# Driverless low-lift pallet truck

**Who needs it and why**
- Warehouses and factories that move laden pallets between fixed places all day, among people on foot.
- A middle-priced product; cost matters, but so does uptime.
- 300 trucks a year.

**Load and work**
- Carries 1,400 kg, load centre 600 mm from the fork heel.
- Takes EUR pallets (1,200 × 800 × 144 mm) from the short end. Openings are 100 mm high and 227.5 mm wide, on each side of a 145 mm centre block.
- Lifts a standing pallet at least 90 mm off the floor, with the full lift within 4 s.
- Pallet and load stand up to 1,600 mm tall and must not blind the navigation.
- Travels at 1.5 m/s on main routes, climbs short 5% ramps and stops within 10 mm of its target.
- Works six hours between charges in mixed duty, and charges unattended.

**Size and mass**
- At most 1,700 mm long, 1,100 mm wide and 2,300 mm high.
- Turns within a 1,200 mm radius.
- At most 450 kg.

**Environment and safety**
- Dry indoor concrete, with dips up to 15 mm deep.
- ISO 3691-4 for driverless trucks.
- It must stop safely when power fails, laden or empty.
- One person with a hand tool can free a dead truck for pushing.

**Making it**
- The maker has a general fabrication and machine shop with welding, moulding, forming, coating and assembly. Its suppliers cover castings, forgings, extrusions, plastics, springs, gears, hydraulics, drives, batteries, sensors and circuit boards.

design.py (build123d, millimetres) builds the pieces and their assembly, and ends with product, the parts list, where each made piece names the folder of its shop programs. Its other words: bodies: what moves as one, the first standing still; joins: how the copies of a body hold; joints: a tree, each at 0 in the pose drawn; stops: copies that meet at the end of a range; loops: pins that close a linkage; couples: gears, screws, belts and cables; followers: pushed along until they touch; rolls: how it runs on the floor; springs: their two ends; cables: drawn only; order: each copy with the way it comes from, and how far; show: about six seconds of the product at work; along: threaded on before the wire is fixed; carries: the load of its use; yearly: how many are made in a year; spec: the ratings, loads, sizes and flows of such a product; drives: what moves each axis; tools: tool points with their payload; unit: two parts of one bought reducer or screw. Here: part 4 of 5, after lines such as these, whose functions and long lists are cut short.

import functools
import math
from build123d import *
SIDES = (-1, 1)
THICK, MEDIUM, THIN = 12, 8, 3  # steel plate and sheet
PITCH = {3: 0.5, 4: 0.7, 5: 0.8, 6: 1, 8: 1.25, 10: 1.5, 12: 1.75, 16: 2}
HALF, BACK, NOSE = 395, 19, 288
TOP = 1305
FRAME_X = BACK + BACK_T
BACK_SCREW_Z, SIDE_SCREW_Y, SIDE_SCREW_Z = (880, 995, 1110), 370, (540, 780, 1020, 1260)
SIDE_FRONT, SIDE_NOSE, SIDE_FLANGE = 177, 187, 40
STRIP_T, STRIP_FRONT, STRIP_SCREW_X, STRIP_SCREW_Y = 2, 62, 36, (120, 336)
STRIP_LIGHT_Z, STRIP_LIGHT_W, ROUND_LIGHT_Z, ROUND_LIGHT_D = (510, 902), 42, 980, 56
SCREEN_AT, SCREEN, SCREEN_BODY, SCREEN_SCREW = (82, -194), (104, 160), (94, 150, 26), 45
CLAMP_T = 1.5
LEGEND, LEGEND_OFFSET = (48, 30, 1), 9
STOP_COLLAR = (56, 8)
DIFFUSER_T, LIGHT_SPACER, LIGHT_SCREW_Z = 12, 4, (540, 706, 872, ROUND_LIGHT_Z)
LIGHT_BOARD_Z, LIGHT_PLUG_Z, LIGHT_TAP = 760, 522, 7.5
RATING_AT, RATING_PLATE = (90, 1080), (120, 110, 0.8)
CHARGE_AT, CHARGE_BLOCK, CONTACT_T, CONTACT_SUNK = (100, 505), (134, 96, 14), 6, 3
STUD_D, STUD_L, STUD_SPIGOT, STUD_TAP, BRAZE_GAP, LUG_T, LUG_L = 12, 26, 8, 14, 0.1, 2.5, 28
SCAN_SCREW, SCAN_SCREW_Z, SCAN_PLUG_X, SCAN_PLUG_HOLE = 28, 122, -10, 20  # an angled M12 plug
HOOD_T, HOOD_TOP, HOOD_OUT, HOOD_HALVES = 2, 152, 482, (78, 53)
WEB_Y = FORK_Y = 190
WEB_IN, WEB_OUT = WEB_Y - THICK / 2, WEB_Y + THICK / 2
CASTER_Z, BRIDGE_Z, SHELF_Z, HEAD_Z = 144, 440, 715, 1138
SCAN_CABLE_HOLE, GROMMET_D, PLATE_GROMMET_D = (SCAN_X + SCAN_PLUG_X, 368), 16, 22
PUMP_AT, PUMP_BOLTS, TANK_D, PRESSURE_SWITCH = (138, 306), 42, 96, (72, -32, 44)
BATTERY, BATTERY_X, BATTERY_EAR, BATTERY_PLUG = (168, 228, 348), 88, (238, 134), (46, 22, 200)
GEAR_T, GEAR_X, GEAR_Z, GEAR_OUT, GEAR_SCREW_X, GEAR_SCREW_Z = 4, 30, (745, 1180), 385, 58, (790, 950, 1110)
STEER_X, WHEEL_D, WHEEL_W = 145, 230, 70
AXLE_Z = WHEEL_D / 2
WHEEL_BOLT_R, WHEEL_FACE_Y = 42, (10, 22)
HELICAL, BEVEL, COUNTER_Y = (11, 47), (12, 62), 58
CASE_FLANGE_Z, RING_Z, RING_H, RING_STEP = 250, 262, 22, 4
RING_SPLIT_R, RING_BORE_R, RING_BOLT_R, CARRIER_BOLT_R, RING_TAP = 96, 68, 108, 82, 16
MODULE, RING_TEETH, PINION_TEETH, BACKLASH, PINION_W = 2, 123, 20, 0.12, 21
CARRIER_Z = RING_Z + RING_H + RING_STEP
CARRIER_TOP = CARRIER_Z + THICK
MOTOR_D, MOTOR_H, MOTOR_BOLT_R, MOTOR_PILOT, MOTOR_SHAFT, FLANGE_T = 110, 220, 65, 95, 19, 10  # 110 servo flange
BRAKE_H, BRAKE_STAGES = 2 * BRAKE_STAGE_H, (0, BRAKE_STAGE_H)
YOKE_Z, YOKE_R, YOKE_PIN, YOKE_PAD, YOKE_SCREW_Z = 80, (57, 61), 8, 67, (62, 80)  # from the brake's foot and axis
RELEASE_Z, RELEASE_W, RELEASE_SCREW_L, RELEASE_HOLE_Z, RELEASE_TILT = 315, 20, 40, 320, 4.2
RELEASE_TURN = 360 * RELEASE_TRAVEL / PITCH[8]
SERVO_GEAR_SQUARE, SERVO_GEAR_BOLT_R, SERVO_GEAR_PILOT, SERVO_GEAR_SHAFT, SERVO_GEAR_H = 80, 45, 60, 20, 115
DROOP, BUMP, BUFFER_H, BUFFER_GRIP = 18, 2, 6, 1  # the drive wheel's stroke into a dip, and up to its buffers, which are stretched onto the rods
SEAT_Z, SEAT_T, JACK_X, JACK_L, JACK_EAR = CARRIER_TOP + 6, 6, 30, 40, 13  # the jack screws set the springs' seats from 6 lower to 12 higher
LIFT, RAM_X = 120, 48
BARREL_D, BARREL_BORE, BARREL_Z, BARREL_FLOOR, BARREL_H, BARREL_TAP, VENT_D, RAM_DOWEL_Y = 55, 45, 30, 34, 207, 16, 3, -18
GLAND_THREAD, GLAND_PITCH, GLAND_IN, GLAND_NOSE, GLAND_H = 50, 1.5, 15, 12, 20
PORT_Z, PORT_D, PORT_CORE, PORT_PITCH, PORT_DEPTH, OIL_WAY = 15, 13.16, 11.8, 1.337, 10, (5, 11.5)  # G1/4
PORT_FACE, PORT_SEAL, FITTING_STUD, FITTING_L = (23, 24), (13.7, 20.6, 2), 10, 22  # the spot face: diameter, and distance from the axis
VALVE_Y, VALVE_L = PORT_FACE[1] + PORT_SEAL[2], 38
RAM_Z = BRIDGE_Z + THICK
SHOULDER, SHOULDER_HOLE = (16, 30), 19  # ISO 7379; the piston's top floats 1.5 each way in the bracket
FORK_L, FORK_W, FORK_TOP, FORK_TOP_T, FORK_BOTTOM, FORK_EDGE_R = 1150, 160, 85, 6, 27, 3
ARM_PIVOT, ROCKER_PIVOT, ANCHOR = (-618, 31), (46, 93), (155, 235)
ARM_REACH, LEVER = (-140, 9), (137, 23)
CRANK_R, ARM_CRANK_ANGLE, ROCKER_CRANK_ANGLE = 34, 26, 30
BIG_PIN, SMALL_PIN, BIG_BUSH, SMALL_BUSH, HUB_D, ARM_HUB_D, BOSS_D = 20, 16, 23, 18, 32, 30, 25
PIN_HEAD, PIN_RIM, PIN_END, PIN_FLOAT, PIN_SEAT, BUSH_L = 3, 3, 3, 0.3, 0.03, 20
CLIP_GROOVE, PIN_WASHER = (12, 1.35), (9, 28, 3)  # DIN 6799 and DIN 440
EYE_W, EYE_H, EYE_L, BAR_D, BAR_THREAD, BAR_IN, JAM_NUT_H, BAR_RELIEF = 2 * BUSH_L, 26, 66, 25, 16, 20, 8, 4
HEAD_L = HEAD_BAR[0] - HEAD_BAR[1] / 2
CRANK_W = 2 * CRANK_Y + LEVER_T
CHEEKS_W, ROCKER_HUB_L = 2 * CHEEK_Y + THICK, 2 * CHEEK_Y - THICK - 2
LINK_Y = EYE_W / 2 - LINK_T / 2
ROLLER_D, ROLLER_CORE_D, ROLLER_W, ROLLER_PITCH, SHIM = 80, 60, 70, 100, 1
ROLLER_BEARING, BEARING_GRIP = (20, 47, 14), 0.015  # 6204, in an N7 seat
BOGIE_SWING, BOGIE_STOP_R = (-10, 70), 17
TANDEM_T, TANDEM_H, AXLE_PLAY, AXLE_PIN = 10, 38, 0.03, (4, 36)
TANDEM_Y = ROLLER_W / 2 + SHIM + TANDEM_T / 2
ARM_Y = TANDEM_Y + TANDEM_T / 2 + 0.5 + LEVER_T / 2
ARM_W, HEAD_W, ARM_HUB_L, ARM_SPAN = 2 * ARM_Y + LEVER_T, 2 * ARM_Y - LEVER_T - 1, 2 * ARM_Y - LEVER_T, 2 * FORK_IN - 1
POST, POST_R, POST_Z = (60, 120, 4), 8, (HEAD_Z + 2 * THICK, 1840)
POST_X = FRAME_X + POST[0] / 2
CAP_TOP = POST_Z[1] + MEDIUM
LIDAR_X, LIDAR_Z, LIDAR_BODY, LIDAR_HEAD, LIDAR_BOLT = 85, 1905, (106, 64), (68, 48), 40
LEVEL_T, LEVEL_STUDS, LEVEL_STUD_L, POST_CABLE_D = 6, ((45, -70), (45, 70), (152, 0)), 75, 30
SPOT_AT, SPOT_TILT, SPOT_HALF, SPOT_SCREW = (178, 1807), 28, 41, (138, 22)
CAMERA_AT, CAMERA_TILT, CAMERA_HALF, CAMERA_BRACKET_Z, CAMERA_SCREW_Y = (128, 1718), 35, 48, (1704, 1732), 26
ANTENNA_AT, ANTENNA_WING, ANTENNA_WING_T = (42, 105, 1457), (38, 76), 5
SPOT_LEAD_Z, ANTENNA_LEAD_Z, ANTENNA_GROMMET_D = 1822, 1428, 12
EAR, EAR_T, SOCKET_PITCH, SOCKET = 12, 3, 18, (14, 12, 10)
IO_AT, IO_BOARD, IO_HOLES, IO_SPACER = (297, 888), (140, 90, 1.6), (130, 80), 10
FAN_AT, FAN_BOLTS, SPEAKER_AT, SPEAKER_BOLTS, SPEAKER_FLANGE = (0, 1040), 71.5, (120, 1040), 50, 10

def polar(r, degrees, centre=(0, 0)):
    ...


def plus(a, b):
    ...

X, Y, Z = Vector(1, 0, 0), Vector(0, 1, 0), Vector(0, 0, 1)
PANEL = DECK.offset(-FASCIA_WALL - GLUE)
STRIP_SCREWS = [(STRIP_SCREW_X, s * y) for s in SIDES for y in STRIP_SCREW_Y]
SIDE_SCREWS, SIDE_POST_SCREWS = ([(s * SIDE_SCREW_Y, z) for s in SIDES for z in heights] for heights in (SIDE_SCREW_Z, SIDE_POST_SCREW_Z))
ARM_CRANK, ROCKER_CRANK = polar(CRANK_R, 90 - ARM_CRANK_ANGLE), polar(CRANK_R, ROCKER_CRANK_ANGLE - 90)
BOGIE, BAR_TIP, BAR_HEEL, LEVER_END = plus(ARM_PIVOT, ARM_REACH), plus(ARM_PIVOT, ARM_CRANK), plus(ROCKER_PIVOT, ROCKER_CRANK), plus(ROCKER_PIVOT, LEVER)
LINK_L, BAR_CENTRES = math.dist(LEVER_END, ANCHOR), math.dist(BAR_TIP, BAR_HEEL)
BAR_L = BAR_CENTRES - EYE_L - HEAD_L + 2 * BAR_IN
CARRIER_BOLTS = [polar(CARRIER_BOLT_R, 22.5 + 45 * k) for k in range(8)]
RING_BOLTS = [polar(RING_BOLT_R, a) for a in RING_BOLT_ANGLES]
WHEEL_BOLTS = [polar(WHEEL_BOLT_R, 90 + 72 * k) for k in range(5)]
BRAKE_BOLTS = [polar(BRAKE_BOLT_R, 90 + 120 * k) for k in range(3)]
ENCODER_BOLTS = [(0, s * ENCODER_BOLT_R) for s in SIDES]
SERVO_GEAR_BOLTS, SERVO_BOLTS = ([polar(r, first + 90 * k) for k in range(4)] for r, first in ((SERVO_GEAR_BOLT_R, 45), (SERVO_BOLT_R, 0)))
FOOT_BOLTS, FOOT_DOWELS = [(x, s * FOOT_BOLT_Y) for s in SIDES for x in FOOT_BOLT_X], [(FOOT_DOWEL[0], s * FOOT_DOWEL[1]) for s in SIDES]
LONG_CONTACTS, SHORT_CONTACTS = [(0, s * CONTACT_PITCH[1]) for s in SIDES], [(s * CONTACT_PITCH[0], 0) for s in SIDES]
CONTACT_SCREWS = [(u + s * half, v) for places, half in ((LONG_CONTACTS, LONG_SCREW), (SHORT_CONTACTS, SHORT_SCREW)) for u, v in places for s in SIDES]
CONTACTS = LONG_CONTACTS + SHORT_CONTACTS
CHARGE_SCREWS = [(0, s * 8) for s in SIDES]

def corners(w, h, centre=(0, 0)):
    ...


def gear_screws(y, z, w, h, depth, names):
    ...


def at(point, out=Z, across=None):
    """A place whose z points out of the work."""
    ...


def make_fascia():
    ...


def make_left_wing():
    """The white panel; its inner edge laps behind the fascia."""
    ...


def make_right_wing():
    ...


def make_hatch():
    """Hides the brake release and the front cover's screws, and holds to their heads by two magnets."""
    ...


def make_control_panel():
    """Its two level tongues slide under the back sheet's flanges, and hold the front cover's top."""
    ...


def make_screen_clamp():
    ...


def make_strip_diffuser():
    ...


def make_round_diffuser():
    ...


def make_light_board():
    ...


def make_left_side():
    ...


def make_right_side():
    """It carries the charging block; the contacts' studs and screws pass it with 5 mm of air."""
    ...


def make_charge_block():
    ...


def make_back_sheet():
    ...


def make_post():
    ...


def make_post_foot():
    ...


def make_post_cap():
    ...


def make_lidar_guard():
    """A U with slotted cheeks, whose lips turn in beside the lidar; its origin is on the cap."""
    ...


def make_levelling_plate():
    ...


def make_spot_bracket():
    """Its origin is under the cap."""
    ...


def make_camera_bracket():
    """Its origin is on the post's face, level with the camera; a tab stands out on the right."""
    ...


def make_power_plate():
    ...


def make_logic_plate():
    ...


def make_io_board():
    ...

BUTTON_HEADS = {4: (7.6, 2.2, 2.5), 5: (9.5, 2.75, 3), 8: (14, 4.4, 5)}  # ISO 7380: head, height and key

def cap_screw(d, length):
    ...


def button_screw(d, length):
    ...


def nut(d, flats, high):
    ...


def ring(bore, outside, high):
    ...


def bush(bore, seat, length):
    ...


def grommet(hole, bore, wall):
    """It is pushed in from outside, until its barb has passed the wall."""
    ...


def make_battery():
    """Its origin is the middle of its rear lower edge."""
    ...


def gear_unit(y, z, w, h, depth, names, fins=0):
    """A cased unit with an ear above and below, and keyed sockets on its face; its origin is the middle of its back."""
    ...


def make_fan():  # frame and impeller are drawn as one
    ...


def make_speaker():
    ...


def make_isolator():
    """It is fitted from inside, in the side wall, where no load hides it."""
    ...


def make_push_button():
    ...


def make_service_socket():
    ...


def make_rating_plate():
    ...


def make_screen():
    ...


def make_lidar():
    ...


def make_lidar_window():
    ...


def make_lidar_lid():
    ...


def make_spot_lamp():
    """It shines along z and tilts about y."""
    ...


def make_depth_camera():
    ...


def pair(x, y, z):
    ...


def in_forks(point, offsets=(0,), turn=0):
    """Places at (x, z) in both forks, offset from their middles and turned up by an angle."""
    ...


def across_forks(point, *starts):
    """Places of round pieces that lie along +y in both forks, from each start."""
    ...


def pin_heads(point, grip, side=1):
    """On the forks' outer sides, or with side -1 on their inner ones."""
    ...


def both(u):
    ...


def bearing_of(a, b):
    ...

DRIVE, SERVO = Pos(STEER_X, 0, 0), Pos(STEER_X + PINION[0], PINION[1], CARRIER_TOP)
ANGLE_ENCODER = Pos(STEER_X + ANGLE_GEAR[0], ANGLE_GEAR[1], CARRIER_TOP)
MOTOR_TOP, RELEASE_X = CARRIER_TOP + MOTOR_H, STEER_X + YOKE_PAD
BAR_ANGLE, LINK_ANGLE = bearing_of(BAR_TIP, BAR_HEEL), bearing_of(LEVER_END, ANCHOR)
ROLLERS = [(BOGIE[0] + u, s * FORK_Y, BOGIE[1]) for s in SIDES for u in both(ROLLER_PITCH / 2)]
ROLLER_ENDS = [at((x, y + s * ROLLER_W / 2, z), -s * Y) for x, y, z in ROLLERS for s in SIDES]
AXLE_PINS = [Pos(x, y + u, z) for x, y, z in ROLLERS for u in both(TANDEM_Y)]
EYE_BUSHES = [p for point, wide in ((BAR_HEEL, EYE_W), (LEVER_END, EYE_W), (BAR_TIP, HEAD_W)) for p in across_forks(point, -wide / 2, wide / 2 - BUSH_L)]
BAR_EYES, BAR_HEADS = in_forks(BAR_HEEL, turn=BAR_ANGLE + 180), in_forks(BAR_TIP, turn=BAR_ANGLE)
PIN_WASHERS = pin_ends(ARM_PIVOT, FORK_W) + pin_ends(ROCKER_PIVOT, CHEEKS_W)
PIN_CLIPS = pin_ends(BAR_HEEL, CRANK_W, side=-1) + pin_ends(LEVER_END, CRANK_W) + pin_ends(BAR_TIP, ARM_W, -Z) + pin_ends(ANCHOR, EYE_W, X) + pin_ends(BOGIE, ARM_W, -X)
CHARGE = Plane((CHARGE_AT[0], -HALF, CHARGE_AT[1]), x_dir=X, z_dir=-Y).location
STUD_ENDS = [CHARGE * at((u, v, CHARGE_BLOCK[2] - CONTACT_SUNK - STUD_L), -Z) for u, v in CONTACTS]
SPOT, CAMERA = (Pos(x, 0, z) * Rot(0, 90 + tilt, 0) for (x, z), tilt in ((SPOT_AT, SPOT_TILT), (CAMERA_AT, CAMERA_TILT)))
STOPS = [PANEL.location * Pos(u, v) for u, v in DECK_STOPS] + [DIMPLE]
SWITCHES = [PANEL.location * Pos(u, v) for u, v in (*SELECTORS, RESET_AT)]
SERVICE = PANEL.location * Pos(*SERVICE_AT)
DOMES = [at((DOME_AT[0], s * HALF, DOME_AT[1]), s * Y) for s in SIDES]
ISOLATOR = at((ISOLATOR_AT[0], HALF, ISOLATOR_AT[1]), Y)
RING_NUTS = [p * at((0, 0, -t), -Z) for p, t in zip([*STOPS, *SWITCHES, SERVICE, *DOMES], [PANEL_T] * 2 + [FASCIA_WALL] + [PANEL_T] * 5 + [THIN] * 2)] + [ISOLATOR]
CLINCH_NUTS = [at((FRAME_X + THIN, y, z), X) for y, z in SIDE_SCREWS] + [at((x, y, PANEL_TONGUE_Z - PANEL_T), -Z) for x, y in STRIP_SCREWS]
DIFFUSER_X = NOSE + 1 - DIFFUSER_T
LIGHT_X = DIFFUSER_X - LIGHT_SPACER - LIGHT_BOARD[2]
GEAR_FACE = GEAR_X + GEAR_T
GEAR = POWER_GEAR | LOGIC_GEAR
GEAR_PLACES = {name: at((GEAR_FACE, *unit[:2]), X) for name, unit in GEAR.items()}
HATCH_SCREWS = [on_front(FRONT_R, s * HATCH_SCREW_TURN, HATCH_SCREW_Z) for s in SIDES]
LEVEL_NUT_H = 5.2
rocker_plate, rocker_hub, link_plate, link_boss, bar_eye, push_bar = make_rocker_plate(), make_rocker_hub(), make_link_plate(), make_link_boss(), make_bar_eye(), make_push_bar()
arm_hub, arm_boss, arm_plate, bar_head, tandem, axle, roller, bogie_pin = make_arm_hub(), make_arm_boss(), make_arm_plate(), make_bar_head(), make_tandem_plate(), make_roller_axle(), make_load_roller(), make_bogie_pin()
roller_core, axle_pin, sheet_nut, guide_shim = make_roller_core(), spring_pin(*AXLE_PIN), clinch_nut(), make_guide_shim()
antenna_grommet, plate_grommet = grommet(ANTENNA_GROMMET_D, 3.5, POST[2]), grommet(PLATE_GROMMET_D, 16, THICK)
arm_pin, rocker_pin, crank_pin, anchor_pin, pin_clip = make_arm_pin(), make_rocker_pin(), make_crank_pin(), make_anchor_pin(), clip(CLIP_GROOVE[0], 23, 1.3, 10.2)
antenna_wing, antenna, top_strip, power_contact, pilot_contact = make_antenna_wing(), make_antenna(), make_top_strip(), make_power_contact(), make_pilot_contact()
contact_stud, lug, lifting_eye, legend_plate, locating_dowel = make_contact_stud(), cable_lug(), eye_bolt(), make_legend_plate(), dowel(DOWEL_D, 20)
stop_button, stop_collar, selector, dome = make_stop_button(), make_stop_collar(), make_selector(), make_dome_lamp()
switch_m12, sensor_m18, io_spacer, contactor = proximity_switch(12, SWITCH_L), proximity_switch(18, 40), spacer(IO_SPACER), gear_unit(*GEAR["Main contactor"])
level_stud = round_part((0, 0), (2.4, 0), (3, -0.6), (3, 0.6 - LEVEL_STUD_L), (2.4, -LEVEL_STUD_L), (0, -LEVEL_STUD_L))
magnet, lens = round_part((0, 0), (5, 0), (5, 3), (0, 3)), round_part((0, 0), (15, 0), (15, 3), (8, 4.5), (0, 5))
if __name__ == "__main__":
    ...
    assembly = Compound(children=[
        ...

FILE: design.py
        *[p * bush(BIG_PIN, BIG_BUSH, BUSH_L) for point, hub_l in ((ROCKER_PIVOT, ROCKER_HUB_L), (ARM_PIVOT, ARM_SPAN)) for p in across_forks(point, -hub_l / 2, hub_l / 2 - BUSH_L)],  # Pivot bush
        *[p * link_plate for p in in_forks(LEVER_END, both(LINK_Y), LINK_ANGLE)],  # Link plate
        *[p * link_boss for p in across_forks(LEVER_END, -EYE_W / 2)],  # Link boss
        *[p * bush(SMALL_PIN, SMALL_BUSH, BUSH_L) for p in EYE_BUSHES],  # Eye bush
        *[p * bush(SMALL_PIN, SMALL_BUSH, THICK) for p in across_forks(ANCHOR, -THICK / 2)],  # Anchor bush
        *[p * bar_eye for p in BAR_EYES],  # Bar eye
        *[p * bar_head for p in BAR_HEADS],  # Bar head
        *[p * at((HEAD_L - BAR_IN, 0, 0), X) * push_bar for p in BAR_HEADS],  # Push bar
        *[p * at((x, 0, 0), X) * nut(BAR_THREAD, 24, JAM_NUT_H) for places, x in ((BAR_EYES, EYE_L), (BAR_HEADS, HEAD_L)) for p in places],  # Jam nut
        *[p * arm_hub for p in across_forks(ARM_PIVOT, -ARM_HUB_L / 2)],  # Arm hub
        *[at((ARM_PIVOT[0], s * FORK_Y + u * ARM_W / 2, ARM_PIVOT[1]), u * Y) * arm_boss for s in SIDES for u in SIDES],  # Arm boss
        *[p * arm_plate for p in in_forks(ARM_PIVOT, both(ARM_Y))],  # Arm plate
        *[p * bush(SMALL_PIN, SMALL_BUSH, TANDEM_T) for p in across_forks(BOGIE, -TANDEM_Y - TANDEM_T / 2, TANDEM_Y - TANDEM_T / 2)],  # Bogie bush
        *[p * tandem for p in in_forks(BOGIE, both(TANDEM_Y))],  # Tandem plate
        *[p * bogie_pin for p in pin_heads(BOGIE, ARM_W)],  # Bogie pin
        *[at((BOGIE[0] - BOGIE_STOP_R, s * FORK_Y + u * (TANDEM_Y - TANDEM_T / 2), BOGIE[1]), u * Y) * locating_dowel for s in SIDES for u in SIDES],  # Bogie stop
        *[at(p, Y) * axle for p in ROLLERS],  # Roller axle
        *[p * axle_pin for p in AXLE_PINS],  # Axle pin
        *[at(p, Y) * roller for p in ROLLERS],  # Load roller
        *[at(p, Y) * roller_core for p in ROLLERS],  # Roller core
        *[p * ring(ROLLER_BEARING[0], 28.6, ROLLER_BEARING[2]) for p in ROLLER_ENDS],  # Bearing inner ring
        *[p * ring(28.7, *ROLLER_BEARING[1:]) for p in ROLLER_ENDS],  # Bearing outer ring
        *[p * Pos(0, 0, -SHIM) * ring(20.1, 28, SHIM) for p in ROLLER_ENDS],  # Shim
        *[p * arm_pin for p in pin_heads(ARM_PIVOT, FORK_W)],  # Arm pin
        *[p * rocker_pin for p in pin_heads(ROCKER_PIVOT, CHEEKS_W)],  # Rocker pin
        *[p * crank_pin for p in pin_heads(BAR_HEEL, CRANK_W, -1) + pin_heads(LEVER_END, CRANK_W)],  # Crank pin
        *[p * bogie_pin for p in pin_heads(BAR_TIP, ARM_W)],  # Head pin
        *[p * anchor_pin for p in pin_heads(ANCHOR, EYE_W)],  # Anchor pin
        *[p * ring(*PIN_WASHER) for p in PIN_WASHERS],  # Pin washer
        *[p * Pos(0, 0, PIN_WASHER[2]) * button_screw(8, 12) for p in PIN_WASHERS],  # Pin screw
        *[p * pin_clip for p in PIN_CLIPS],  # Pin clip
        Pos(BATTERY_X, 0, SHELF_Z + THICK) * make_battery(),  # Battery-1
        *[p * cap_screw(8, 16) for p in pair(*BATTERY_EAR, SHELF_Z + THICK + 4)],  # Battery screw
        Location() * make_power_plate(),  # Power plate-1
        Location() * make_logic_plate(),  # Logic plate-1
        *[at((GEAR_SCREW_X, s * (WEB_OUT + GEAR_T), z), s * Y) * cap_screw(6, 12) for s in SIDES for z in GEAR_SCREW_Z],  # Plate screw
        GEAR_PLACES["Traction drive"] * gear_unit(*GEAR["Traction drive"], fins=14),  # Traction drive-1
        GEAR_PLACES["Steering drive"] * gear_unit(*GEAR["Steering drive"], fins=11),  # Steering drive-1
        GEAR_PLACES["Main contactor"] * contactor,  # Main contactor-1
        GEAR_PLACES["Pump contactor"] * contactor,  # Pump contactor-1
        GEAR_PLACES["Charge contactor"] * contactor,  # Charge contactor-1
        GEAR_PLACES["Fuse holder"] * gear_unit(*GEAR["Fuse holder"]),  # Fuse holder-1
        GEAR_PLACES["Minus bar"] * gear_unit(*GEAR["Minus bar"]),  # Minus bar-1
        GEAR_PLACES["Control fuse"] * gear_unit(*GEAR["Control fuse"]),  # Control fuse-1
        GEAR_PLACES["Pump fuse"] * gear_unit(*GEAR["Pump fuse"]),  # Pump fuse-1
        GEAR_PLACES["Navigation computer"] * gear_unit(*GEAR["Navigation computer"], fins=18),  # Navigation computer-1
        GEAR_PLACES["Safety controller"] * gear_unit(*GEAR["Safety controller"]),  # Safety controller-1
        GEAR_PLACES["Converter"] * gear_unit(*GEAR["Converter"], fins=7),  # Converter-1
        GEAR_PLACES["Wireless switch"] * gear_unit(*GEAR["Wireless switch"]),  # Wireless switch-1
        GEAR_PLACES["Brake buffer"] * gear_unit(*GEAR["Brake buffer"]),  # Brake buffer-1
        *[at((GEAR_FACE + EAR_T, *p), X) * cap_screw(4, 8) for unit in GEAR.values() for p in gear_screws(*unit)],  # Gear screw
        *[at((GEAR_FACE, *p), X) * io_spacer for p in corners(*IO_HOLES, IO_AT)],  # Board spacer
        at((GEAR_FACE + IO_SPACER, *IO_AT), X) * make_io_board(),  # IO board-1
        *[at((GEAR_FACE + IO_SPACER + IO_BOARD[2], *p), X) * cap_screw(3, 6) for p in corners(*IO_HOLES, IO_AT)],  # Board screw
        Location() * make_back_sheet(),  # Back sheet-1
        *[at((BACK, s * WEB_Y, z), -X) * button_screw(5, 10) for s in SIDES for z in BACK_SCREW_Z],  # Back screw
        at((FRAME_X, *FAN_AT), X) * make_fan(),  # Fan-1
        at((FRAME_X, *SPEAKER_AT), X) * make_speaker(),  # Speaker-1
        *[at((BACK, *p), -X) * cap_screw(4, 12) for p in corners(FAN_BOLTS, FAN_BOLTS, FAN_AT) + corners(SPEAKER_BOLTS, SPEAKER_BOLTS, SPEAKER_AT)],  # Fan screw
        ISOLATOR * make_isolator(),  # Isolator-1
        Location() * make_right_side(),  # Right side-1
        Location() * make_left_side(),  # Left side-1
        at((RATING_AT[0], HALF, RATING_AT[1]), Y) * make_rating_plate(),  # Rating plate-1

        *[p * sheet_nut for p in CLINCH_NUTS],  # Clinch nut
        *[at((BACK, y, z), -X) * button_screw(5, 10) for y, z in SIDE_SCREWS],  # Side screw
        *[at((BACK, y, z), -X) * button_screw(5, 16) for y, z in SIDE_POST_SCREWS],  # Flange screw
        *[at((SIDE_FRONT, y, z), X) * button_screw(5, 10) for y, z in SIDE_POST_SCREWS],  # Lip screw
        *[p * dome for p in DOMES],  # Dome lamp
        CHARGE * make_charge_block(),  # Charge block-1
        *[CHARGE * Pos(u, v, CHARGE_BLOCK[2] - CONTACT_SUNK) * power_contact for u, v in LONG_CONTACTS],  # Power contact
        *[CHARGE * Pos(u, v, CHARGE_BLOCK[2] - CONTACT_SUNK) * pilot_contact for u, v in SHORT_CONTACTS],  # Pilot contact
        *[CHARGE * Pos(u, v, CHARGE_BLOCK[2] - CONTACT_SUNK) * contact_stud for u, v in CONTACTS],  # Contact stud
        *[p * lug for p in STUD_ENDS[:2]],  # Cable lug
        *[p * Pos(0, 0, lug_t) * cap_screw(6, 12) for p, lug_t in zip(STUD_ENDS, (LUG_T, LUG_T, 0, 0))],  # Lug screw
        *[CHARGE * at((u, v, 0), -Z) * cap_screw(5, 16) for u, v in CONTACT_SCREWS],  # Contact screw
        *[CHARGE * at((u, v, -THIN), -Z) * cap_screw(5, 16) for u, v in CHARGE_SCREWS],  # Block screw
        Pos(0, 0, HEAD_Z + THICK) * make_post_foot(),  # Post foot-1
        Pos(POST_X, 0, POST_Z[0]) * make_post(),  # Post-1
        Pos(0, 0, POST_Z[1]) * make_post_cap(),  # Post cap-1
        *[Pos(ANTENNA_AT[0], s * POST[1] / 2, ANTENNA_AT[2]) * Rot(0, 0, 90 - 90 * s) * antenna_wing for s in SIDES],  # Antenna wing
        *[Pos(x, y, HEAD_Z) * locating_dowel for x, y in FOOT_DOWELS],  # Post dowel
        *[Pos(x, y, POST_Z[0]) * cap_screw(10, 25) for x, y in FOOT_BOLTS],  # Post screw
        *[p * antenna for p in pair(*ANTENNA_AT)],  # Antenna
        *[at((ANTENNA_AT[0], s * ANTENNA_AT[1], ANTENNA_AT[2] - ANTENNA_WING_T), -Z) * nut(12, 16, 3) for s in SIDES],  # Antenna nut
        Pos(0, 0, CAP_TOP) * make_lidar_guard(),  # Lidar guard-1
        *[Pos(x, y, POST_Z[1] + LEVEL_STUD_L) * level_stud for x, y in LEVEL_STUDS],  # Levelling stud
        *[Pos(x, y, z) * nut(6, 10, LEVEL_NUT_H) for z in (CAP_TOP + THIN, LIDAR_Z - LEVEL_T - LEVEL_NUT_H, LIDAR_Z) for x, y in LEVEL_STUDS],  # Levelling nut
        Pos(0, 0, LIDAR_Z) * make_levelling_plate(),  # Levelling plate-1
        Pos(LIDAR_X, 0, LIDAR_Z) * make_lidar(),  # Lidar-1
        Pos(LIDAR_X, 0, LIDAR_Z + LIDAR_BODY[1]) * make_lidar_window(),  # Lidar window-1
        Pos(LIDAR_X, 0, LIDAR_Z + LIDAR_BODY[1] + LIDAR_HEAD[1]) * make_lidar_lid(),  # Lidar lid-1
        *[at((x, y, LIDAR_Z - LEVEL_T), -Z) * cap_screw(5, 12) for x, y in corners(2 * LIDAR_BOLT, 2 * LIDAR_BOLT, (LIDAR_X, 0))],  # Lidar screw
        Pos(0, 0, POST_Z[1]) * make_spot_bracket(),  # Spot bracket-1
        *[at((SPOT_SCREW[0], y, POST_Z[1] - HOOD_T), -Z) * button_screw(5, 8) for y in both(SPOT_SCREW[1])],  # Spot bracket screw
        SPOT * make_spot_lamp(),  # Spot lamp-1
        *[SPOT * Pos(0, y, 33) * lens for y in both(16.5)],  # Spot lens
        *[SPOT * at((0, s * (SPOT_HALF + HOOD_T), 0), s * Y) * button_screw(5, 10) for s in SIDES],  # Spot screw
        Pos(POST_X + POST[0] / 2, 0, CAMERA_AT[1]) * make_camera_bracket(),  # Camera bracket-1
        *[at((POST_X + POST[0] / 2 + THIN, y, CAMERA_AT[1]), X) * button_screw(4, 8) for y in both(CAMERA_SCREW_Y)],  # Camera bracket screw
        CAMERA * make_depth_camera(),  # Depth camera-1
        *[CAMERA * at((0, s * (CAMERA_HALF + THIN), 0), s * Y) * button_screw(4, 10) for s in SIDES],  # Camera screw
        at((POST_X + POST[0] / 2 - POST[2], 0, SPOT_LEAD_Z), X) * grommet(GROMMET_D, 6, POST[2]),  # Lamp grommet-1
        at((POST_X + POST[0] / 2 - POST[2], 0, CAMERA_AT[1]), X) * grommet(GROMMET_D, 6, POST[2] + THIN),  # Camera grommet-1
        *[at((ANTENNA_AT[0], s * (POST[1] / 2 - POST[2]), ANTENNA_LEAD_Z), s * Y) * antenna_grommet for s in SIDES],  # Antenna grommet
        Location() * make_fascia(),  # Fascia-1
        Location() * make_right_wing(),  # Right wing-1
        Location() * make_left_wing(),  # Left wing-1
        PANEL.location * make_control_panel(),  # Control panel-1
        PANEL.location * Pos(*SCREEN_AT) * make_screen(),  # Screen-1
        PANEL.location * Pos(*SCREEN_AT) * make_screen_clamp(),  # Screen clamp-1
        *[PANEL.location * at((SCREEN_AT[0], SCREEN_AT[1] + y, -SCREEN_BODY[2] - CLAMP_T), -Z) * cap_screw(4, 8) for y in both(SCREEN_SCREW)],  # Screen screw
        *[p * stop_collar for p in STOPS],  # Stop collar
        *[p * Pos(0, 0, STOP_COLLAR[1]) * stop_button for p in STOPS],  # Stop button
        *[p * legend_plate for p in SWITCHES],  # Legend plate
        *[p * Pos(0, 0, LEGEND[2]) * selector for p in SWITCHES[:3]],  # Selector
        SWITCHES[3] * Pos(0, 0, LEGEND[2]) * make_push_button(),  # Reset button-1
        SERVICE * make_service_socket(),  # Service socket-1
        *[p * nut(22, 27, 6) for p in RING_NUTS],  # Ring nut
        at((DIFFUSER_X, 0, sum(STRIP_LIGHT_Z) / 2), X, Z) * make_strip_diffuser(),  # Strip diffuser-1
        at((DIFFUSER_X, 0, ROUND_LIGHT_Z), X, Z) * make_round_diffuser(),  # Round diffuser-1
        *[at((DIFFUSER_X, 0, z), -X) * ring(3.2, 6, LIGHT_SPACER) for z in LIGHT_SCREW_Z],  # Light spacer
        at((LIGHT_X, 0, LIGHT_BOARD_Z), X, Z) * make_light_board(),  # Light board-1
        *[at((LIGHT_X, 0, z), -X) * cap_screw(3, 12) for z in LIGHT_SCREW_Z],  # Light screw
        *[p * button_screw(5, 10) for p in HATCH_SCREWS],  # Cover screw
        Location() * make_hatch(),  # Hatch-1
        *[p * Pos(0, 0, BUTTON_HEADS[5][1]) * magnet for p in HATCH_SCREWS],  # Magnet
        *[Pos(0, 0, TOP - STRIP_T / 2) * Rot(90 - 90 * s, 0, 0) * top_strip for s in SIDES],  # Top strip
        *[Pos(x, y, TOP) * button_screw(5, 10) for x, y in STRIP_SCREWS],  # Strip screw
    ])


# The product

BLACK, WHITE, DARK, ORANGE, GLOW = "#17181a paint", "#ececec plastic", "#26272a plastic", "#e8823a plastic", "#8fdcff plastic"
S355, DC01, CRMO = "structural steel S355", "steel DC01", "alloy steel 42CrMo4"
HANDS = ("right", "left")


def named(piece, *numbers):
    return [f"{piece}-{k}" for k in numbers or (1,)]


def first(piece, count, start=1):
    return named(piece, *range(start, start + count))


def ones(*pieces):
    return [f"{piece}-1" for piece in pieces]


def of_side(k, piece, count=1, start=0):
    """The right (k = 0) or left (k = 1) copies of a piece that stands count times on each side."""
    return first(piece, count, start + k * count + 1)


def made(material, finish, *pieces, **words):
    return {piece: {"folder": piece.lower().replace(" ", "_"), "material": material, "finish": finish, **words} for piece in pieces}


def bought(name, *pieces, **words):
    return {piece: {"bought": name, **words} for piece in pieces}


def thread(d, a, b, male=False, pitch=None):
    return {"male": male, "d": d, "pitch": pitch or PITCH[d], "from": list(a), "to": list(b)}


def taps(d, points, z0, z1):
    return [thread(d, (x, y, z0), (x, y, z1)) for x, y in points]


def stem(length=22):
    return [thread(22, (0, 0, 0), (0, 0, -length), True, 1.5)]


def put(copies, way=None, travel=None, **words):
    return {"put": [copies] if isinstance(copies, str) else copies, **({"from": list(way), "travel": travel} if way else {}), **words}


def moved_in(copies, *path):
    return put(copies, path=[list(move) for move in path])


def group(name, *steps):
    return {"group": name, "steps": list(steps)}


def hinge(name, on, moves, point, axis=Y, **words):
    return {"name": name, "type": "hinge", "on": on, "moves": moves, "at": list(point), "axis": list(axis), **words}


def slide(name, on, moves, point, axis, ends, **words):
    return {"name": name, "type": "slide", "on": on, "moves": moves, "at": list(point), "axis": list(axis), "range": list(ends), **words}


def joined(how, copies, *others):
    return [[a, b, how] for a in ([copies] if isinstance(copies, str) else copies) for b in others]


def paired(how, copies, others):
    return [[a, b, how] for a, b in zip(copies, others)]


def crank_turn(pivot, crank, target, rod, side):
    """How far a crank turns until its end lies a rod's length from the target."""
    reach, r = math.dist(pivot, target), math.hypot(*crank)
    return bearing_of(pivot, target) + side * math.degrees(math.acos((reach**2 + r**2 - rod**2) / (2 * reach * r))) - bearing_of((0, 0), crank)


def lifted(height):
    rocker = crank_turn(plus(ROCKER_PIVOT, (0, height)), LEVER, ANCHOR, LINK_L, -1)
    swing = round(crank_turn(ARM_PIVOT, ARM_CRANK, polar(CRANK_R, ROCKER_CRANK_ANGLE - 90 + rocker, ROCKER_PIVOT), BAR_CENTRES, 1), 1)
    return {"move": {"lift": height, "right bogie": swing, "left bogie": swing}, "seconds": 0.3, "steady": True}


def fork_point(point, k):
    return [point[0], SIDES[k] * FORK_Y, point[1]]


WHEEL_GEARBOX, STEERING_GEARBOX = "upright wheel gearbox, helical and spiral bevel, 22:1", "planetary gearbox 80, 35:1, 110 Nm, with tapered roller bearings for 5 kN radial"
TRACTION_MOTOR, STEERING_MOTOR = "servo motor 48 V 1600 W 5.4 Nm 2800 rpm", "servo motor 48 V 400 W 1.27 Nm 3000 rpm with absolute encoder"
SLEWING_RING, BRAKE = "four-point slewing ring bearing 250, 123 teeth module 2, with dowel hole, dowel slot and zero groove", "two-stage spring-applied brake 24 V 45 W, 5 + 9 Nm, with hand release yoke and armature switches"
CASTER, ANGLE_SENSOR = "sprung swivel castor 100 x 40, polyurethane, 300 kg, preload 300 N, 60 N/mm", "absolute safety encoder 58, 24 V, with a measuring gear of 20 teeth module 2"
SCANNER, LIDAR, SPOT_LAMP = "safety laser scanner 24 V 4 W, 270 degrees", "navigation lidar 24 V 10 W, 360 degrees", "blue spot lamp 24 V 6 W"
DRIVE_WHEEL, LOAD_ROLLER = "drive wheel 230 x 70, polyurethane on iron", "load roller 80 x 70, polyurethane on steel"
BUSH = dict(finish="bronze", material="phosphor bronze")  # the lining, which needs no grease, is not drawn
GEAR_RATINGS = {"Traction drive": ("servo drive 48 V 50 A, 100 A peak, 24 V logic, CAN, safe stop 1 and safe torque off, link output with a 30 A fuse", 1500),
                "Steering drive": ("servo drive 48 V 12 A, 30 A peak, 24 V logic, CAN, safe torque off", 500),
                "Main contactor": ("contactor 48 V 150 A, coil 24 V, with pre-charge resistor", 450), "Pump contactor": ("contactor 48 V 150 A, coil 24 V", 450), "Charge contactor": ("contactor 48 V 150 A, coil 24 V", 450),
                "Fuse holder": ("fuse holder with 125 A 80 V fuse", 150), "Control fuse": ("fuse holder with 10 A 80 V fuse", 40), "Pump fuse": ("fuse holder with 30 A 80 V slow fuse", 40),
                "Minus bar": ("busbar 150 A", 150), "Navigation computer": ("fanless navigation computer 24 V 35 W with inertial sensor", 1500),
                "Safety controller": ("two-channel safety controller 24 V 5 W with inertial sensor, two encoder inputs and 2 A two-pole outputs", 550),
                "Brake buffer": ("switch-off delay for a 24 V 25 W brake coil, 0.8 s from a capacitor, with an enabling contact", 120),
                "Converter": ("DC converter 48 V to 24 V 300 W", 400), "Wireless switch": ("Ethernet switch with wireless client 24 V 8 W", 350)}

pieces = {
    **made(S355, BLACK, "Web", "Bridge", "Bridge rib", "Battery shelf", "Head plate", "Caster plate", "Gusset", "Guide rail", "Side post", "Switch tab", "Pump shelf", "Front tie", "Skirt", "Lower band", "Scanner tray", "Carrier",
           "Bulkhead", "Fork top", "Inner fork side", "Outer fork side", "Tip plate", "Tip sleeve", "Tip tab", "Rocker cheek", "Bulkhead rib", "Ram bracket", "Bracket rib", "Ram foot", "Rocker plate", "Rocker hub",
           "Link plate", "Link boss", "Arm hub", "Arm plate", "Post foot", "Post", "Post cap", "Antenna wing", "Camera bracket"),
    **made(S355, "zinc steel", "Tandem plate", "Rod housing", "Rod sleeve", "Spring seat", "Tip strap"),
    **made(S355, "zinc steel", "Release lever", threads=[thread(8, (0, 0, RELEASE_Z), (MEDIUM, 0, RELEASE_Z))]),
    **made(S355, "zinc steel", "Bar eye", threads=[thread(BAR_THREAD, (EYE_L, 0, 0), (EYE_L - BAR_IN - 6, 0, 0))]),
    **made(S355, "zinc steel", "Bar head", threads=[thread(BAR_THREAD, (HEAD_L, 0, 0), (HEAD_L - BAR_IN - 6, 0, 0))]),
    **made("steel C45", "zinc steel", "Push bar", threads=[thread(BAR_THREAD, (0, 0, a), (0, 0, b), True) for a, b in ((0, BAR_IN + JAM_NUT_H + 3), (BAR_L, BAR_L - BAR_IN - JAM_NUT_H - 3))]),
    **made(S355, BLACK, "Ram barrel", threads=[thread(GLAND_THREAD, (0, 0, BARREL_H), (0, 0, BARREL_H - GLAND_IN), False, GLAND_PITCH)]),
    **made("cast iron", "steel", "Ram gland", threads=[thread(GLAND_THREAD, (0, 0, -GLAND_IN), (0, 0, -3), True, GLAND_PITCH)]),
    **made("steel C45", "chrome", "Piston"),
    **made(CRMO, "steel", "Arm pin", "Rocker pin", "Crank pin", "Anchor pin", "Bogie pin", "Roller axle", "Guide rod"),
    **made(CRMO, "steel", "Head pin", folder="bogie_pin"),
    **made("case-hardening steel 16MnCr5", "steel", "Pinion"),
    **made("stainless steel 303", "steel", "Tip pin"),
    **made("spring steel", "blackened steel", "Drive spring", "Tip spring"),
    **made(DC01, BLACK, "Scanner hood", "Right side", "Left side", "Back sheet", "Top strip", "Lidar guard", "Spot bracket"),
    **made("galvanised steel DX51D", "zinc steel", "Power plate", "Logic plate", "Screen clamp"),
    **made("aluminium 6063-T6", BLACK, "Cable duct", "Tip bumper"),
    **made("aluminium 6061-T6", "aluminium", "Levelling plate"),
    **made("aluminium 5052-H32", "#55575b paint", "Control panel"),
    **made("ABS", DARK, "Fascia", "Hatch"),
    **made("ABS", WHITE, "Right wing", "Left wing"),
    **made("acrylic", GLOW, "Strip diffuser", "Round diffuser"),
    **made("phenolic laminate", "black plastic", "Charge block"),
    **made("copper", "copper", "Power contact", "Pilot contact", "Contact stud"),
    **made("FR4", "green plastic", "IO board", "Light board"),
    **made("stainless steel 304", "steel", "Guide shim"),
    **made(S355, BLACK, "Arm boss"),
    **bought(WHEEL_GEARBOX, "Gear case", finish="#4a4d52 paint", material="cast iron"),
    **bought(WHEEL_GEARBOX, "Gear input", "Gear countershaft", finish="steel", material="case-hardening steel 16MnCr5"),
    **bought(WHEEL_GEARBOX, "Gear output", finish="steel", material="case-hardening steel 16MnCr5", threads=[thread(10, (x, WHEEL_FACE_Y[1], AXLE_Z + z), (x, WHEEL_FACE_Y[1] + 17, AXLE_Z + z)) for x, z in WHEEL_BOLTS]),
    **bought(DRIVE_WHEEL, "Wheel hub", finish="#4a4d52 paint", material="cast iron"),
    **bought(DRIVE_WHEEL, "Tyre", finish=ORANGE, material="TPU"),
    **bought(SLEWING_RING, "Ring gear", finish="steel", material=CRMO, threads=taps(8, RING_BOLTS, RING_Z, RING_Z + RING_TAP)),
    **bought(SLEWING_RING, "Ring race", finish="steel", material=CRMO, threads=taps(8, CARRIER_BOLTS, CARRIER_Z, RING_Z + RING_STEP)),
    **bought(TRACTION_MOTOR, "Traction stator", finish="black paint", grams=4700, threads=taps(5, BRAKE_BOLTS, MOTOR_H, MOTOR_H - 14)),
    **bought(TRACTION_MOTOR, "Traction rotor", finish="steel", grams=2300),
    **bought(BRAKE, "Brake", finish="zinc steel", grams=4600, threads=taps(3, ENCODER_BOLTS, BRAKE_H, BRAKE_H - 9)),
    **bought(BRAKE, "Brake yoke", finish="zinc steel", grams=150, threads=[thread(6, (YOKE_PAD, 0, z), (YOKE_R[0], 0, z)) for z in YOKE_SCREW_Z]),
    **bought(BRAKE, "Brake disc", finish="dark grey plastic", grams=150),
    **bought("hollow-shaft safety encoder 58, 24 V, two outputs", "Encoder", finish="aluminium", grams=250),
    **bought(ANGLE_SENSOR, "Angle encoder", finish="aluminium", grams=380),
    **bought(ANGLE_SENSOR, "Angle gear", finish="white plastic", grams=45),
    **bought(STEERING_GEARBOX, "Steering gearbox", finish="aluminium", grams=1900, threads=taps(5, SERVO_BOLTS, SERVO_GEAR_H, SERVO_GEAR_H - 14)),
    **bought(STEERING_GEARBOX, "Steering output", finish="steel", grams=900, threads=taps(6, [(0, 0)], -15.5 - PINION_W, 1 - PINION_W)),
    **bought(STEERING_GEARBOX, "Steering input", finish="steel", grams=100),
    **bought(STEERING_MOTOR, "Steering stator", finish="black paint", grams=1050),
    **bought(STEERING_MOTOR, "Steering rotor", finish="steel", grams=350),
    **bought("hydraulic power pack 48 V 1000 W, 3.3 l/min, 16 MPa, with thermal switch, check, relief and 24 V lowering valve, pressure-compensated lowering flow regulator 3.3 l/min and pressure switch 2.5 MPa",
             "Power pack", finish="dark grey paint", grams=8700, threads=taps(6, corners(2 * PUMP_BOLTS, 2 * PUMP_BOLTS), 0, 16)),
    **bought("hose burst valve G1/4, male and female, shuts at 6 l/min, 35 MPa", "Burst valve", finish="zinc steel", grams=75,
             threads=[thread(PORT_D, (0, 0, 0), (0, 0, -FITTING_STUD), True, PORT_PITCH), thread(PORT_D, (0, 0, VALVE_L), (0, 0, VALVE_L - FITTING_STUD - 2), False, PORT_PITCH)]),
    **bought("hose fitting G1/4", "Hose fitting", finish="zinc steel", grams=35, threads=[thread(PORT_D, (0, 0, 0), (0, 0, -FITTING_STUD), True, PORT_PITCH)]),
    **bought("bonded washer G1/4, steel with an NBR lip", "Port washer", finish="zinc steel", grams=3),  # the lip is not drawn
    **bought("piston seal 45 x 37", "Piston seal", finish="blue plastic", material="rubber NBR"),  # seal and wiper are plain rings, drawn as large as they are when free
    **bought("PTFE guide strip 5.5 x 1.5", "Guide strip", finish="bronze", material="PTFE", flexible=True),
    **bought("wiper 30 x 38, ISO 6195 type A", "Wiper", finish="black rubber", material="rubber NBR"),
    **bought("DIN 6319 spherical washer and seat 17", "Ball seat", finish="blackened steel", grams=30),  # its two halves are drawn as one ring
    **bought("PTFE-lined thrust washer 18 x 32 x 1.5", "Thrust washer", **BUSH),
    **bought("ISO7089 M16", "Piston washer"),
    **bought("wave spring washer 17 x 30 x 1.6, 6.3 high when free, to DIN 137 B", "Wave washer", finish="blackened steel", grams=6),  # drawn as the ring that its waves fill
    **bought(f"ISO 7379 shoulder screw {SHOULDER[0]} x {SHOULDER[1]}, M12", "Piston screw", finish="blackened steel", grams=93, threads=[thread(12, (0, 0, 0), (0, 0, -18), True)]),
    **bought("polyurethane buffer ring 39 x 50 x 6, 90 Shore A", "Buffer", finish=ORANGE, material="TPU"),
    **bought("DIN 580 eye bolt M12, 340 kg", "Eye bolt", finish="zinc steel", grams=180, threads=[thread(12, (0, 0, 0), (0, 0, -20.5), True)]),
    **bought(CASTER, "Caster top", finish="zinc steel", grams=600),
    **bought(CASTER, "Caster fork", "Caster axle", finish="zinc steel", material=S355),
    **bought(CASTER, "Caster spring", finish="blackened steel", material="spring steel", grams=70),
    **bought(CASTER, "Caster wheel", finish=ORANGE, material="TPU", grams=1000),
    **bought(LOAD_ROLLER, "Load roller", finish=ORANGE, material="TPU"),
    **bought(LOAD_ROLLER, "Roller core", finish="steel", material=S355),
    **bought("BEARING 6204", "Bearing inner ring", "Bearing outer ring"),
    **bought("DIN 988 shim 20 x 28 x 1", "Shim", finish="steel", grams=2),
    **bought("combined track roller 52.5 with adjustable side roller and flange plate", "Guide roller", finish="steel", grams=850),
    **bought("PTFE-lined wrapped bush 40 x 44 x 12", "Rod bush", **BUSH),
    **bought("PTFE-lined wrapped bush 10 x 12 x 10", "Tip bush", **BUSH),
    **bought("PTFE-fabric wrapped bush 20 x 23 x 20, 120 MPa swinging", "Pivot bush", **BUSH),
    **bought("PTFE-fabric wrapped bush 16 x 18 x 20, 120 MPa swinging", "Eye bush", **BUSH),
    **bought("PTFE-fabric wrapped bush 16 x 18 x 12, 120 MPa swinging", "Anchor bush", **BUSH),
    **bought("PTFE-fabric wrapped bush 16 x 18 x 10, 120 MPa swinging", "Bogie bush", **BUSH),
    **bought("DIN6799 12", "Pin clip"),
    **bought("DIN 440 washer 9 x 28 x 3", "Pin washer", finish="blackened steel", grams=13),
    **bought("ISO7089 M10", "Housing washer"),
    **bought("tubular cable lug 25 mm2, M6", "Cable lug", finish="zinc steel", material="copper"),
    **bought("DIN 440 washer 17.5 x 56 x 5", "Rod washer", finish="zinc steel", grams=87),
    **bought("mudguard washer 6.6 x 25 x 2", "Pinion washer", finish="zinc steel", grams=7),
    **bought("ISO4035 M16", "Jam nut"),
    **bought("ISO4032 M6", "Levelling nut"),
    **bought("ISO4032 M8", "Jack nut"),
    **bought(f"ISO4026 M8x{JACK_L}", "Jack screw"),
    **bought(f"ROD M6x{LEVEL_STUD_L}", "Levelling stud"),
    **bought("ISO2338 6x20", "Post dowel", "Race dowel", "Ram dowel", "Bogie stop"),
    **bought("ISO 8752 slotted pin 4 x 36", "Axle pin", finish="blackened steel", grams=2),
    **bought("CLINCH M5", "Clinch nut"),
    **bought("MAGNET 10x3", "Magnet"),
    **bought("ring nut M22x1.5", "Ring nut", finish="black plastic", grams=4, threads=[thread(22, (0, 0, 0), (0, 0, 6), False, 1.5)]),
    **bought("panel nut M12x1", "Antenna nut", finish="zinc steel", grams=3, threads=[thread(12, (0, 0, 0), (0, 0, 3), False, 1)]),
    **bought("sensor lock nut M12x1", "Switch nut", "Zero nut", finish="chrome", grams=4, threads=[thread(12, (0, 0, 0), (0, 0, 4), False, 1)]),
    **bought("sensor lock nut M18x1", "Sensor nut", finish="black plastic", grams=2, threads=[thread(18, (0, 0, 0), (0, 0, 4), False, 1)]),
    **bought("split grommet 16 x 6, for a 4 mm wall", "Lamp grommet", finish="black rubber", material="rubber EPDM"),
    **bought("split grommet 16 x 6, for a 7 mm wall", "Camera grommet", finish="black rubber", material="rubber EPDM"),
    **bought("grommet 22 x 16, for a 12 mm wall", "Plate grommet", finish="black rubber", material="rubber EPDM"),
    **bought("split grommet 12 x 3.5, for a 4 mm wall", "Antenna grommet", finish="black rubber", material="rubber EPDM"),
    **bought("hexagon spacer M3 x 10, male and female", "Board spacer", finish="brass", grams=2, threads=[thread(3, (0, 0, 0), (0, 0, -5), True), thread(3, (0, 0, IO_SPACER), (0, 0, IO_SPACER - 7))]),
    **bought("nylon spacer 3.2 x 6 x 4", "Light spacer", finish="white plastic", material="PA6"),
    # The gland, and the screws of drive unit, guide rods, casters, ram, guides, pivot pins and bumpers, go in with thread locker, which no join names
    **bought("ISO4762 M3x6", "Board screw"),
    **bought("ISO4762 M3x8", "Encoder screw"),
    **bought("ISO4762 M3x12", "Light screw"),
    **bought("ISO4762 M4x8", "Gear screw", "Screen screw"),
    **bought("ISO4762 M4x12", "Fan screw"),
    **bought("ISO4762 M5x12", "Strap screw", "Lidar screw"),
    **bought("ISO4762 M5x16", "Scanner screw", "Angle screw", "Servo screw", "Contact screw", "Block screw"),
    **bought("ISO4762 M5x100", "Brake screw"),
    **bought("ISO4762 M6x12", "Plate screw", "Lug screw"),
    **bought("ISO4762 M6x16", "Pinion screw", "Yoke screw"),
    **bought("ISO4762 M6x20", "Pack screw", "Gearbox screw"),
    **bought("ISO4762 M8x16", "Caster screw", "Battery screw"),
    **bought("ISO4762 M8x20", "Motor screw", "Guide screw"),
    **bought("ISO4762 M8x25", "Ring screw"),
    **bought("ISO4762 M8x30", "Race screw"),
    **bought(f"ISO4762 M8x{RELEASE_SCREW_L}", "Release screw"),  # with a nylon locking patch, which is not drawn
    **bought("ISO4762 M10x25", "Wheel screw", "Post screw", "Housing screw"),
    **bought("ISO4762 M12x25", "Ram screw"),
    **bought("ISO4762 M16x30", "Rod screw"),
    **bought("ISO4762 M16x35", "Foot screw"),  # class 10.9, tightened to 100 kN; the rod's foot would gap at 65
    **bought("ISO7380 M4x8", "Camera bracket screw"),
    **bought("ISO7380 M4x10", "Camera screw"),
    **bought("ISO7380 M5x10", "Strip screw"),
    **bought("ISO7380 M5x8", "Spot bracket screw", finish="blackened steel"),
    **bought("ISO7380 M5x10", "Back screw", "Side screw", "Lip screw", "Cover screw", "Spot screw", finish="blackened steel"),
    **bought("ISO7380 M5x16", "Tip screw", "Flange screw", finish="blackened steel"),
    **bought("ISO7380 M8x12", "Pin screw", finish="blackened steel"),
    **bought("ISO10642 M4x12", "Duct screw", finish="blackened steel"),
    **bought("lithium iron phosphate battery 51.2 V 40 Ah with protection, thermistor, CAN, pilot input and charge contactor output", "Battery", finish="#2c4a7a paint", grams=28000),
    **{name: {"bought": rating, "grams": grams, "finish": "aluminium" if "drive" in name or "computer" in name else "dark grey plastic"} for name, (rating, grams) in GEAR_RATINGS.items()},
    **bought("fan 80 x 25, 24 V 2 W", "Fan", finish="black plastic", grams=90, threads=taps(4, corners(FAN_BOLTS, FAN_BOLTS), 0, 25)),
    **bought("speaker 8 ohm 5 W", "Speaker", finish="black plastic", grams=120, threads=taps(4, corners(SPEAKER_BOLTS, SPEAKER_BOLTS), 0, SPEAKER_FLANGE)),
    **bought("inductive switch M12 24 V, range 2", "Zero switch", finish="chrome", grams=25, threads=[thread(12, (0, 0, 0), (0, 0, 44), True, 1)]),
    **bought("inductive switch M12 24 V, range 4", "Lift switch", finish="chrome", grams=25, threads=[thread(12, (0, 0, 0), (0, 0, 44), True, 1)]),
    **bought("inductive safety switch M12 24 V, range 4, two outputs", "Tip switch", finish="chrome", grams=25, threads=[thread(12, (0, 0, 0), (0, 0, 44), True, 1)]),
    **bought("photoelectric sensor M18 24 V", "Tip sensor", "Load sensor", finish="black plastic", grams=35, threads=[thread(18, (0, 0, 0), (0, 0, 34), True, 1)]),
    **bought(SCANNER, "Scanner", finish="black paint", grams=480, threads=[thread(5, (u, HOOD_T, SCAN_SCREW_Z), (u, HOOD_T + 9, SCAN_SCREW_Z)) for u in both(SCAN_SCREW)]),
    **bought(SCANNER, "Scanner window", finish="#1668a8 plastic", grams=60),
    **bought("safety edge 26 x 20, two channels", "Safety edge", finish="black rubber", material="rubber EPDM", grams=400),
    **bought(LIDAR, "Lidar", finish="black paint", grams=650, threads=taps(5, corners(2 * LIDAR_BOLT, 2 * LIDAR_BOLT), 0, 10)),
    **bought(LIDAR, "Lidar window", finish="#c4261c plastic", grams=130),
    **bought(LIDAR, "Lidar lid", finish="dark grey plastic", grams=20),
    **bought(SPOT_LAMP, "Spot lamp", finish="black paint", grams=300, threads=[thread(5, (0, s * SPOT_HALF, 0), (0, s * (SPOT_HALF - 10), 0)) for s in SIDES]),
    **bought(SPOT_LAMP, "Spot lens", finish="#7d9aa6 plastic", grams=4),
    **bought("depth camera, USB, 3 W", "Depth camera", finish="aluminium", grams=110, threads=[thread(4, (0, s * CAMERA_HALF, 0), (0, s * (CAMERA_HALF - 9), 0)) for s in SIDES]),
    **bought("stub antenna 2.4 and 5 GHz", "Antenna", finish="black plastic", grams=45, threads=[thread(12, (0, 0, 0), (0, 0, -14), True, 1)]),
    **bought("7 inch touch screen 24 V 6 W", "Screen", finish="#202524 plastic", grams=450, threads=taps(4, [(0, y) for y in both(SCREEN_SCREW)], -SCREEN_BODY[2], 9 - SCREEN_BODY[2])),
    **bought("emergency stop button 22, mushroom 40, two break contacts", "Stop button", finish="#e03a34 plastic", grams=45, threads=stem()),
    **bought("emergency stop collar 56", "Stop collar", finish="#e8c425 plastic", material="PC"),
    **bought("selector switch 22, 24 V 2 A", "Selector", finish="black plastic", grams=35, threads=stem()),
    **bought("battery isolator switch 22, 48 V 150 A", "Isolator", finish="black plastic", grams=180, threads=[thread(22, (0, 0, 8), (0, 0, -THIN), True, 1.5)]),
    **bought("capped Ethernet panel socket 22", "Service socket", finish="black plastic", grams=25, threads=stem()),
    **bought("legend plate 30 x 48 for 22 mm devices", "Legend plate", finish=WHITE, material="PC"),
    **bought("self-adhesive rating plate 120 x 110", "Rating plate", finish="aluminium", material="aluminium 1050-H14"),
    **bought("push button 22, 24 V 2 A", "Reset button", finish="steel", grams=30, threads=stem()),
    **bought("LED dome lamp 24 V 2 W", "Dome lamp", finish="#b8ecec plastic", grams=60, threads=stem(20)),
}

bodies = {
    "chassis": ones("Bridge"),
    "carrier": [*ones("Carrier", "Ring race", "Traction stator", "Brake", "Encoder", "Steering gearbox", "Steering stator", "Angle encoder", "Zero switch", "Zero nut"),
                *(c for piece in ("Guide rod", "Foot screw", "Rod sleeve", "Spring seat", "Drive spring", "Buffer", "Rod washer", "Rod screw", "Race dowel", "Encoder screw") for c in first(piece, 2)),
                *(c for piece in ("Motor screw", "Gearbox screw", "Servo screw", "Angle screw", "Jack screw", "Jack nut") for c in first(piece, 4)), *first("Race screw", 8), *first("Brake screw", 3)],
    "drive unit": ones("Ring gear", "Gear case") + first("Ring screw", 6),
    "drive wheel": ones("Gear output", "Wheel hub", "Tyre") + first("Wheel screw", 5),
    "countershaft": ones("Gear countershaft"),
    "traction rotor": ones("Traction rotor", "Gear input") + first("Brake disc", 2),
    "release lever": ones("Brake yoke", "Release lever") + first("Yoke screw", 2),
    "release screw": ones("Release screw"),
    "pinion": ones("Steering output", "Pinion", "Pinion washer", "Pinion screw"),
    "steering rotor": ones("Steering rotor", "Steering input"),
    "angle gear": ones("Angle gear"),
    "forks": [*ones("Bulkhead", "Ram bracket", "Piston", "Piston seal", "Guide strip", "Piston screw", "Ball seat", "Thrust washer", "Piston washer", "Wave washer", "Load sensor"),
              *(c for piece in ("Fork top", "Inner fork side", "Outer fork side", "Tip plate", "Tip tab", "Bracket rib", "Bulkhead rib", "Rocker cheek", "Cable duct", "Tip sensor", "Tip switch",
                                "Arm pin", "Rocker pin") for c in first(piece, 2)),
              *(c for piece in ("Tip sleeve", "Guide shim", "Guide roller", "Pin washer", "Pin screw") for c in first(piece, 4)),
              *first("Guide screw", 16), *first("Tip bush", 8), *first("Duct screw", 8), *first("Sensor nut", 3), *first("Switch nut", 2, 3)],
}

joints = [
    slide("suspension", "chassis", "carrier", (STEER_X, 0, CARRIER_TOP), Z, (-DROOP, BUMP)),
    hinge("steering", "carrier", "drive unit", (STEER_X, 0, RING_Z + RING_H / 2), Z, range=[-110, 110]),
    hinge("travel", "drive unit", "drive wheel", (STEER_X, COUNTER_Y, AXLE_Z)),
    hinge("countershaft", "drive unit", "countershaft", (STEER_X, COUNTER_Y, 220), Z),
    hinge("traction rotor", "carrier", "traction rotor", (STEER_X, 0, CARRIER_TOP), Z),
    hinge("brake release", "carrier", "release lever", (STEER_X, 0, MOTOR_TOP + YOKE_Z), -Y, range=[0, RELEASE_TILT]),
    {"name": "release screw", "type": "screw", "on": "release lever", "moves": "release screw", "at": [RELEASE_X, 0, RELEASE_Z], "axis": list(-X), "pitch": PITCH[8], "range": [0, RELEASE_TURN]},
    hinge("pinion", "carrier", "pinion", SERVO.position, Z),
    hinge("steering rotor", "carrier", "steering rotor", SERVO.position + Z * SERVO_GEAR_H, Z),
    hinge("angle gear", "carrier", "angle gear", ANGLE_ENCODER.position, Z),
    slide("lift", "chassis", "forks", (RAM_X, 0, RAM_Z + BARREL_H), Z, (0, LIFT)),  # the upper switch ends the stroke; 1 mm further the piston meets the gland
]
joins = [
    *joined("weld", ones("Bridge", "Bridge rib", "Battery shelf", "Head plate", "Front tie", "Skirt", "Lower band"), "Web-1", "Web-2"),
    *joined("weld", "Bridge rib-1", "Bridge-1"), *joined("weld", "Lower band-1", "Skirt-1"), *joined("weld", "Switch tab-1", "Web-1"), *joined("weld", "Pump shelf-1", "Web-2"),
    *paired("press", first("Rod bush", 4), first("Rod housing", 4)), *joined("press", first("Post dowel", 2), "Head plate-1"), *joined("press", first("Race dowel", 2), "Carrier-1"),
    *paired("press", first("Buffer", 2), first("Guide rod", 2)), *joined("press", "Ram dowel-1", "Bridge-1"), *joined("weld", "Ram foot-1", "Ram barrel-1"), *joined("glue", "Rating plate-1", "Left side-1"),
    *paired("solder", first("Contact stud", 4), first("Power contact", 2) + first("Pilot contact", 2)),  # silver-brazed by torch
    *joined("press", first("Clinch nut", 4), "Right side-1"), *joined("press", first("Clinch nut", 4, 5), "Left side-1"), *joined("press", first("Clinch nut", 4, 9), "Control panel-1"),
    *joined("weld", first("Bracket rib", 2), "Bulkhead-1", "Ram bracket-1"), *joined("weld", "Ram bracket-1", "Bulkhead-1"),
    *joined("weld", ones("Post foot", "Post cap") + first("Antenna wing", 2), "Post-1"),
    *joined("glue", ones("Right wing", "Left wing", "Control panel", "Strip diffuser", "Round diffuser"), "Fascia-1"), *joined("glue", "Safety edge-1", "Lower band-1"),
    *joined("glue", first("Magnet", 2), "Hatch-1"), *paired("magnet", first("Magnet", 2), first("Cover screw", 2)),
]
stops = [{"joint": "suspension", "at": BUMP, "between": ["Buffer-1", "Bridge-1"]}, {"joint": "suspension", "at": -DROOP, "between": ["Rod washer-1", "Rod housing-3"]},
         {"joint": "lift", "at": 0, "between": ["Piston-1", "Ram foot-1"]}, {"joint": "release screw", "at": RELEASE_TURN, "between": ["Release screw-1", "Release lever-1"]}]
loops, springs, wheels = [], [], [["travel", "Tyre-1"]]
chassis_steps, fork_steps, linkage_steps, late_steps = [], [], [], []
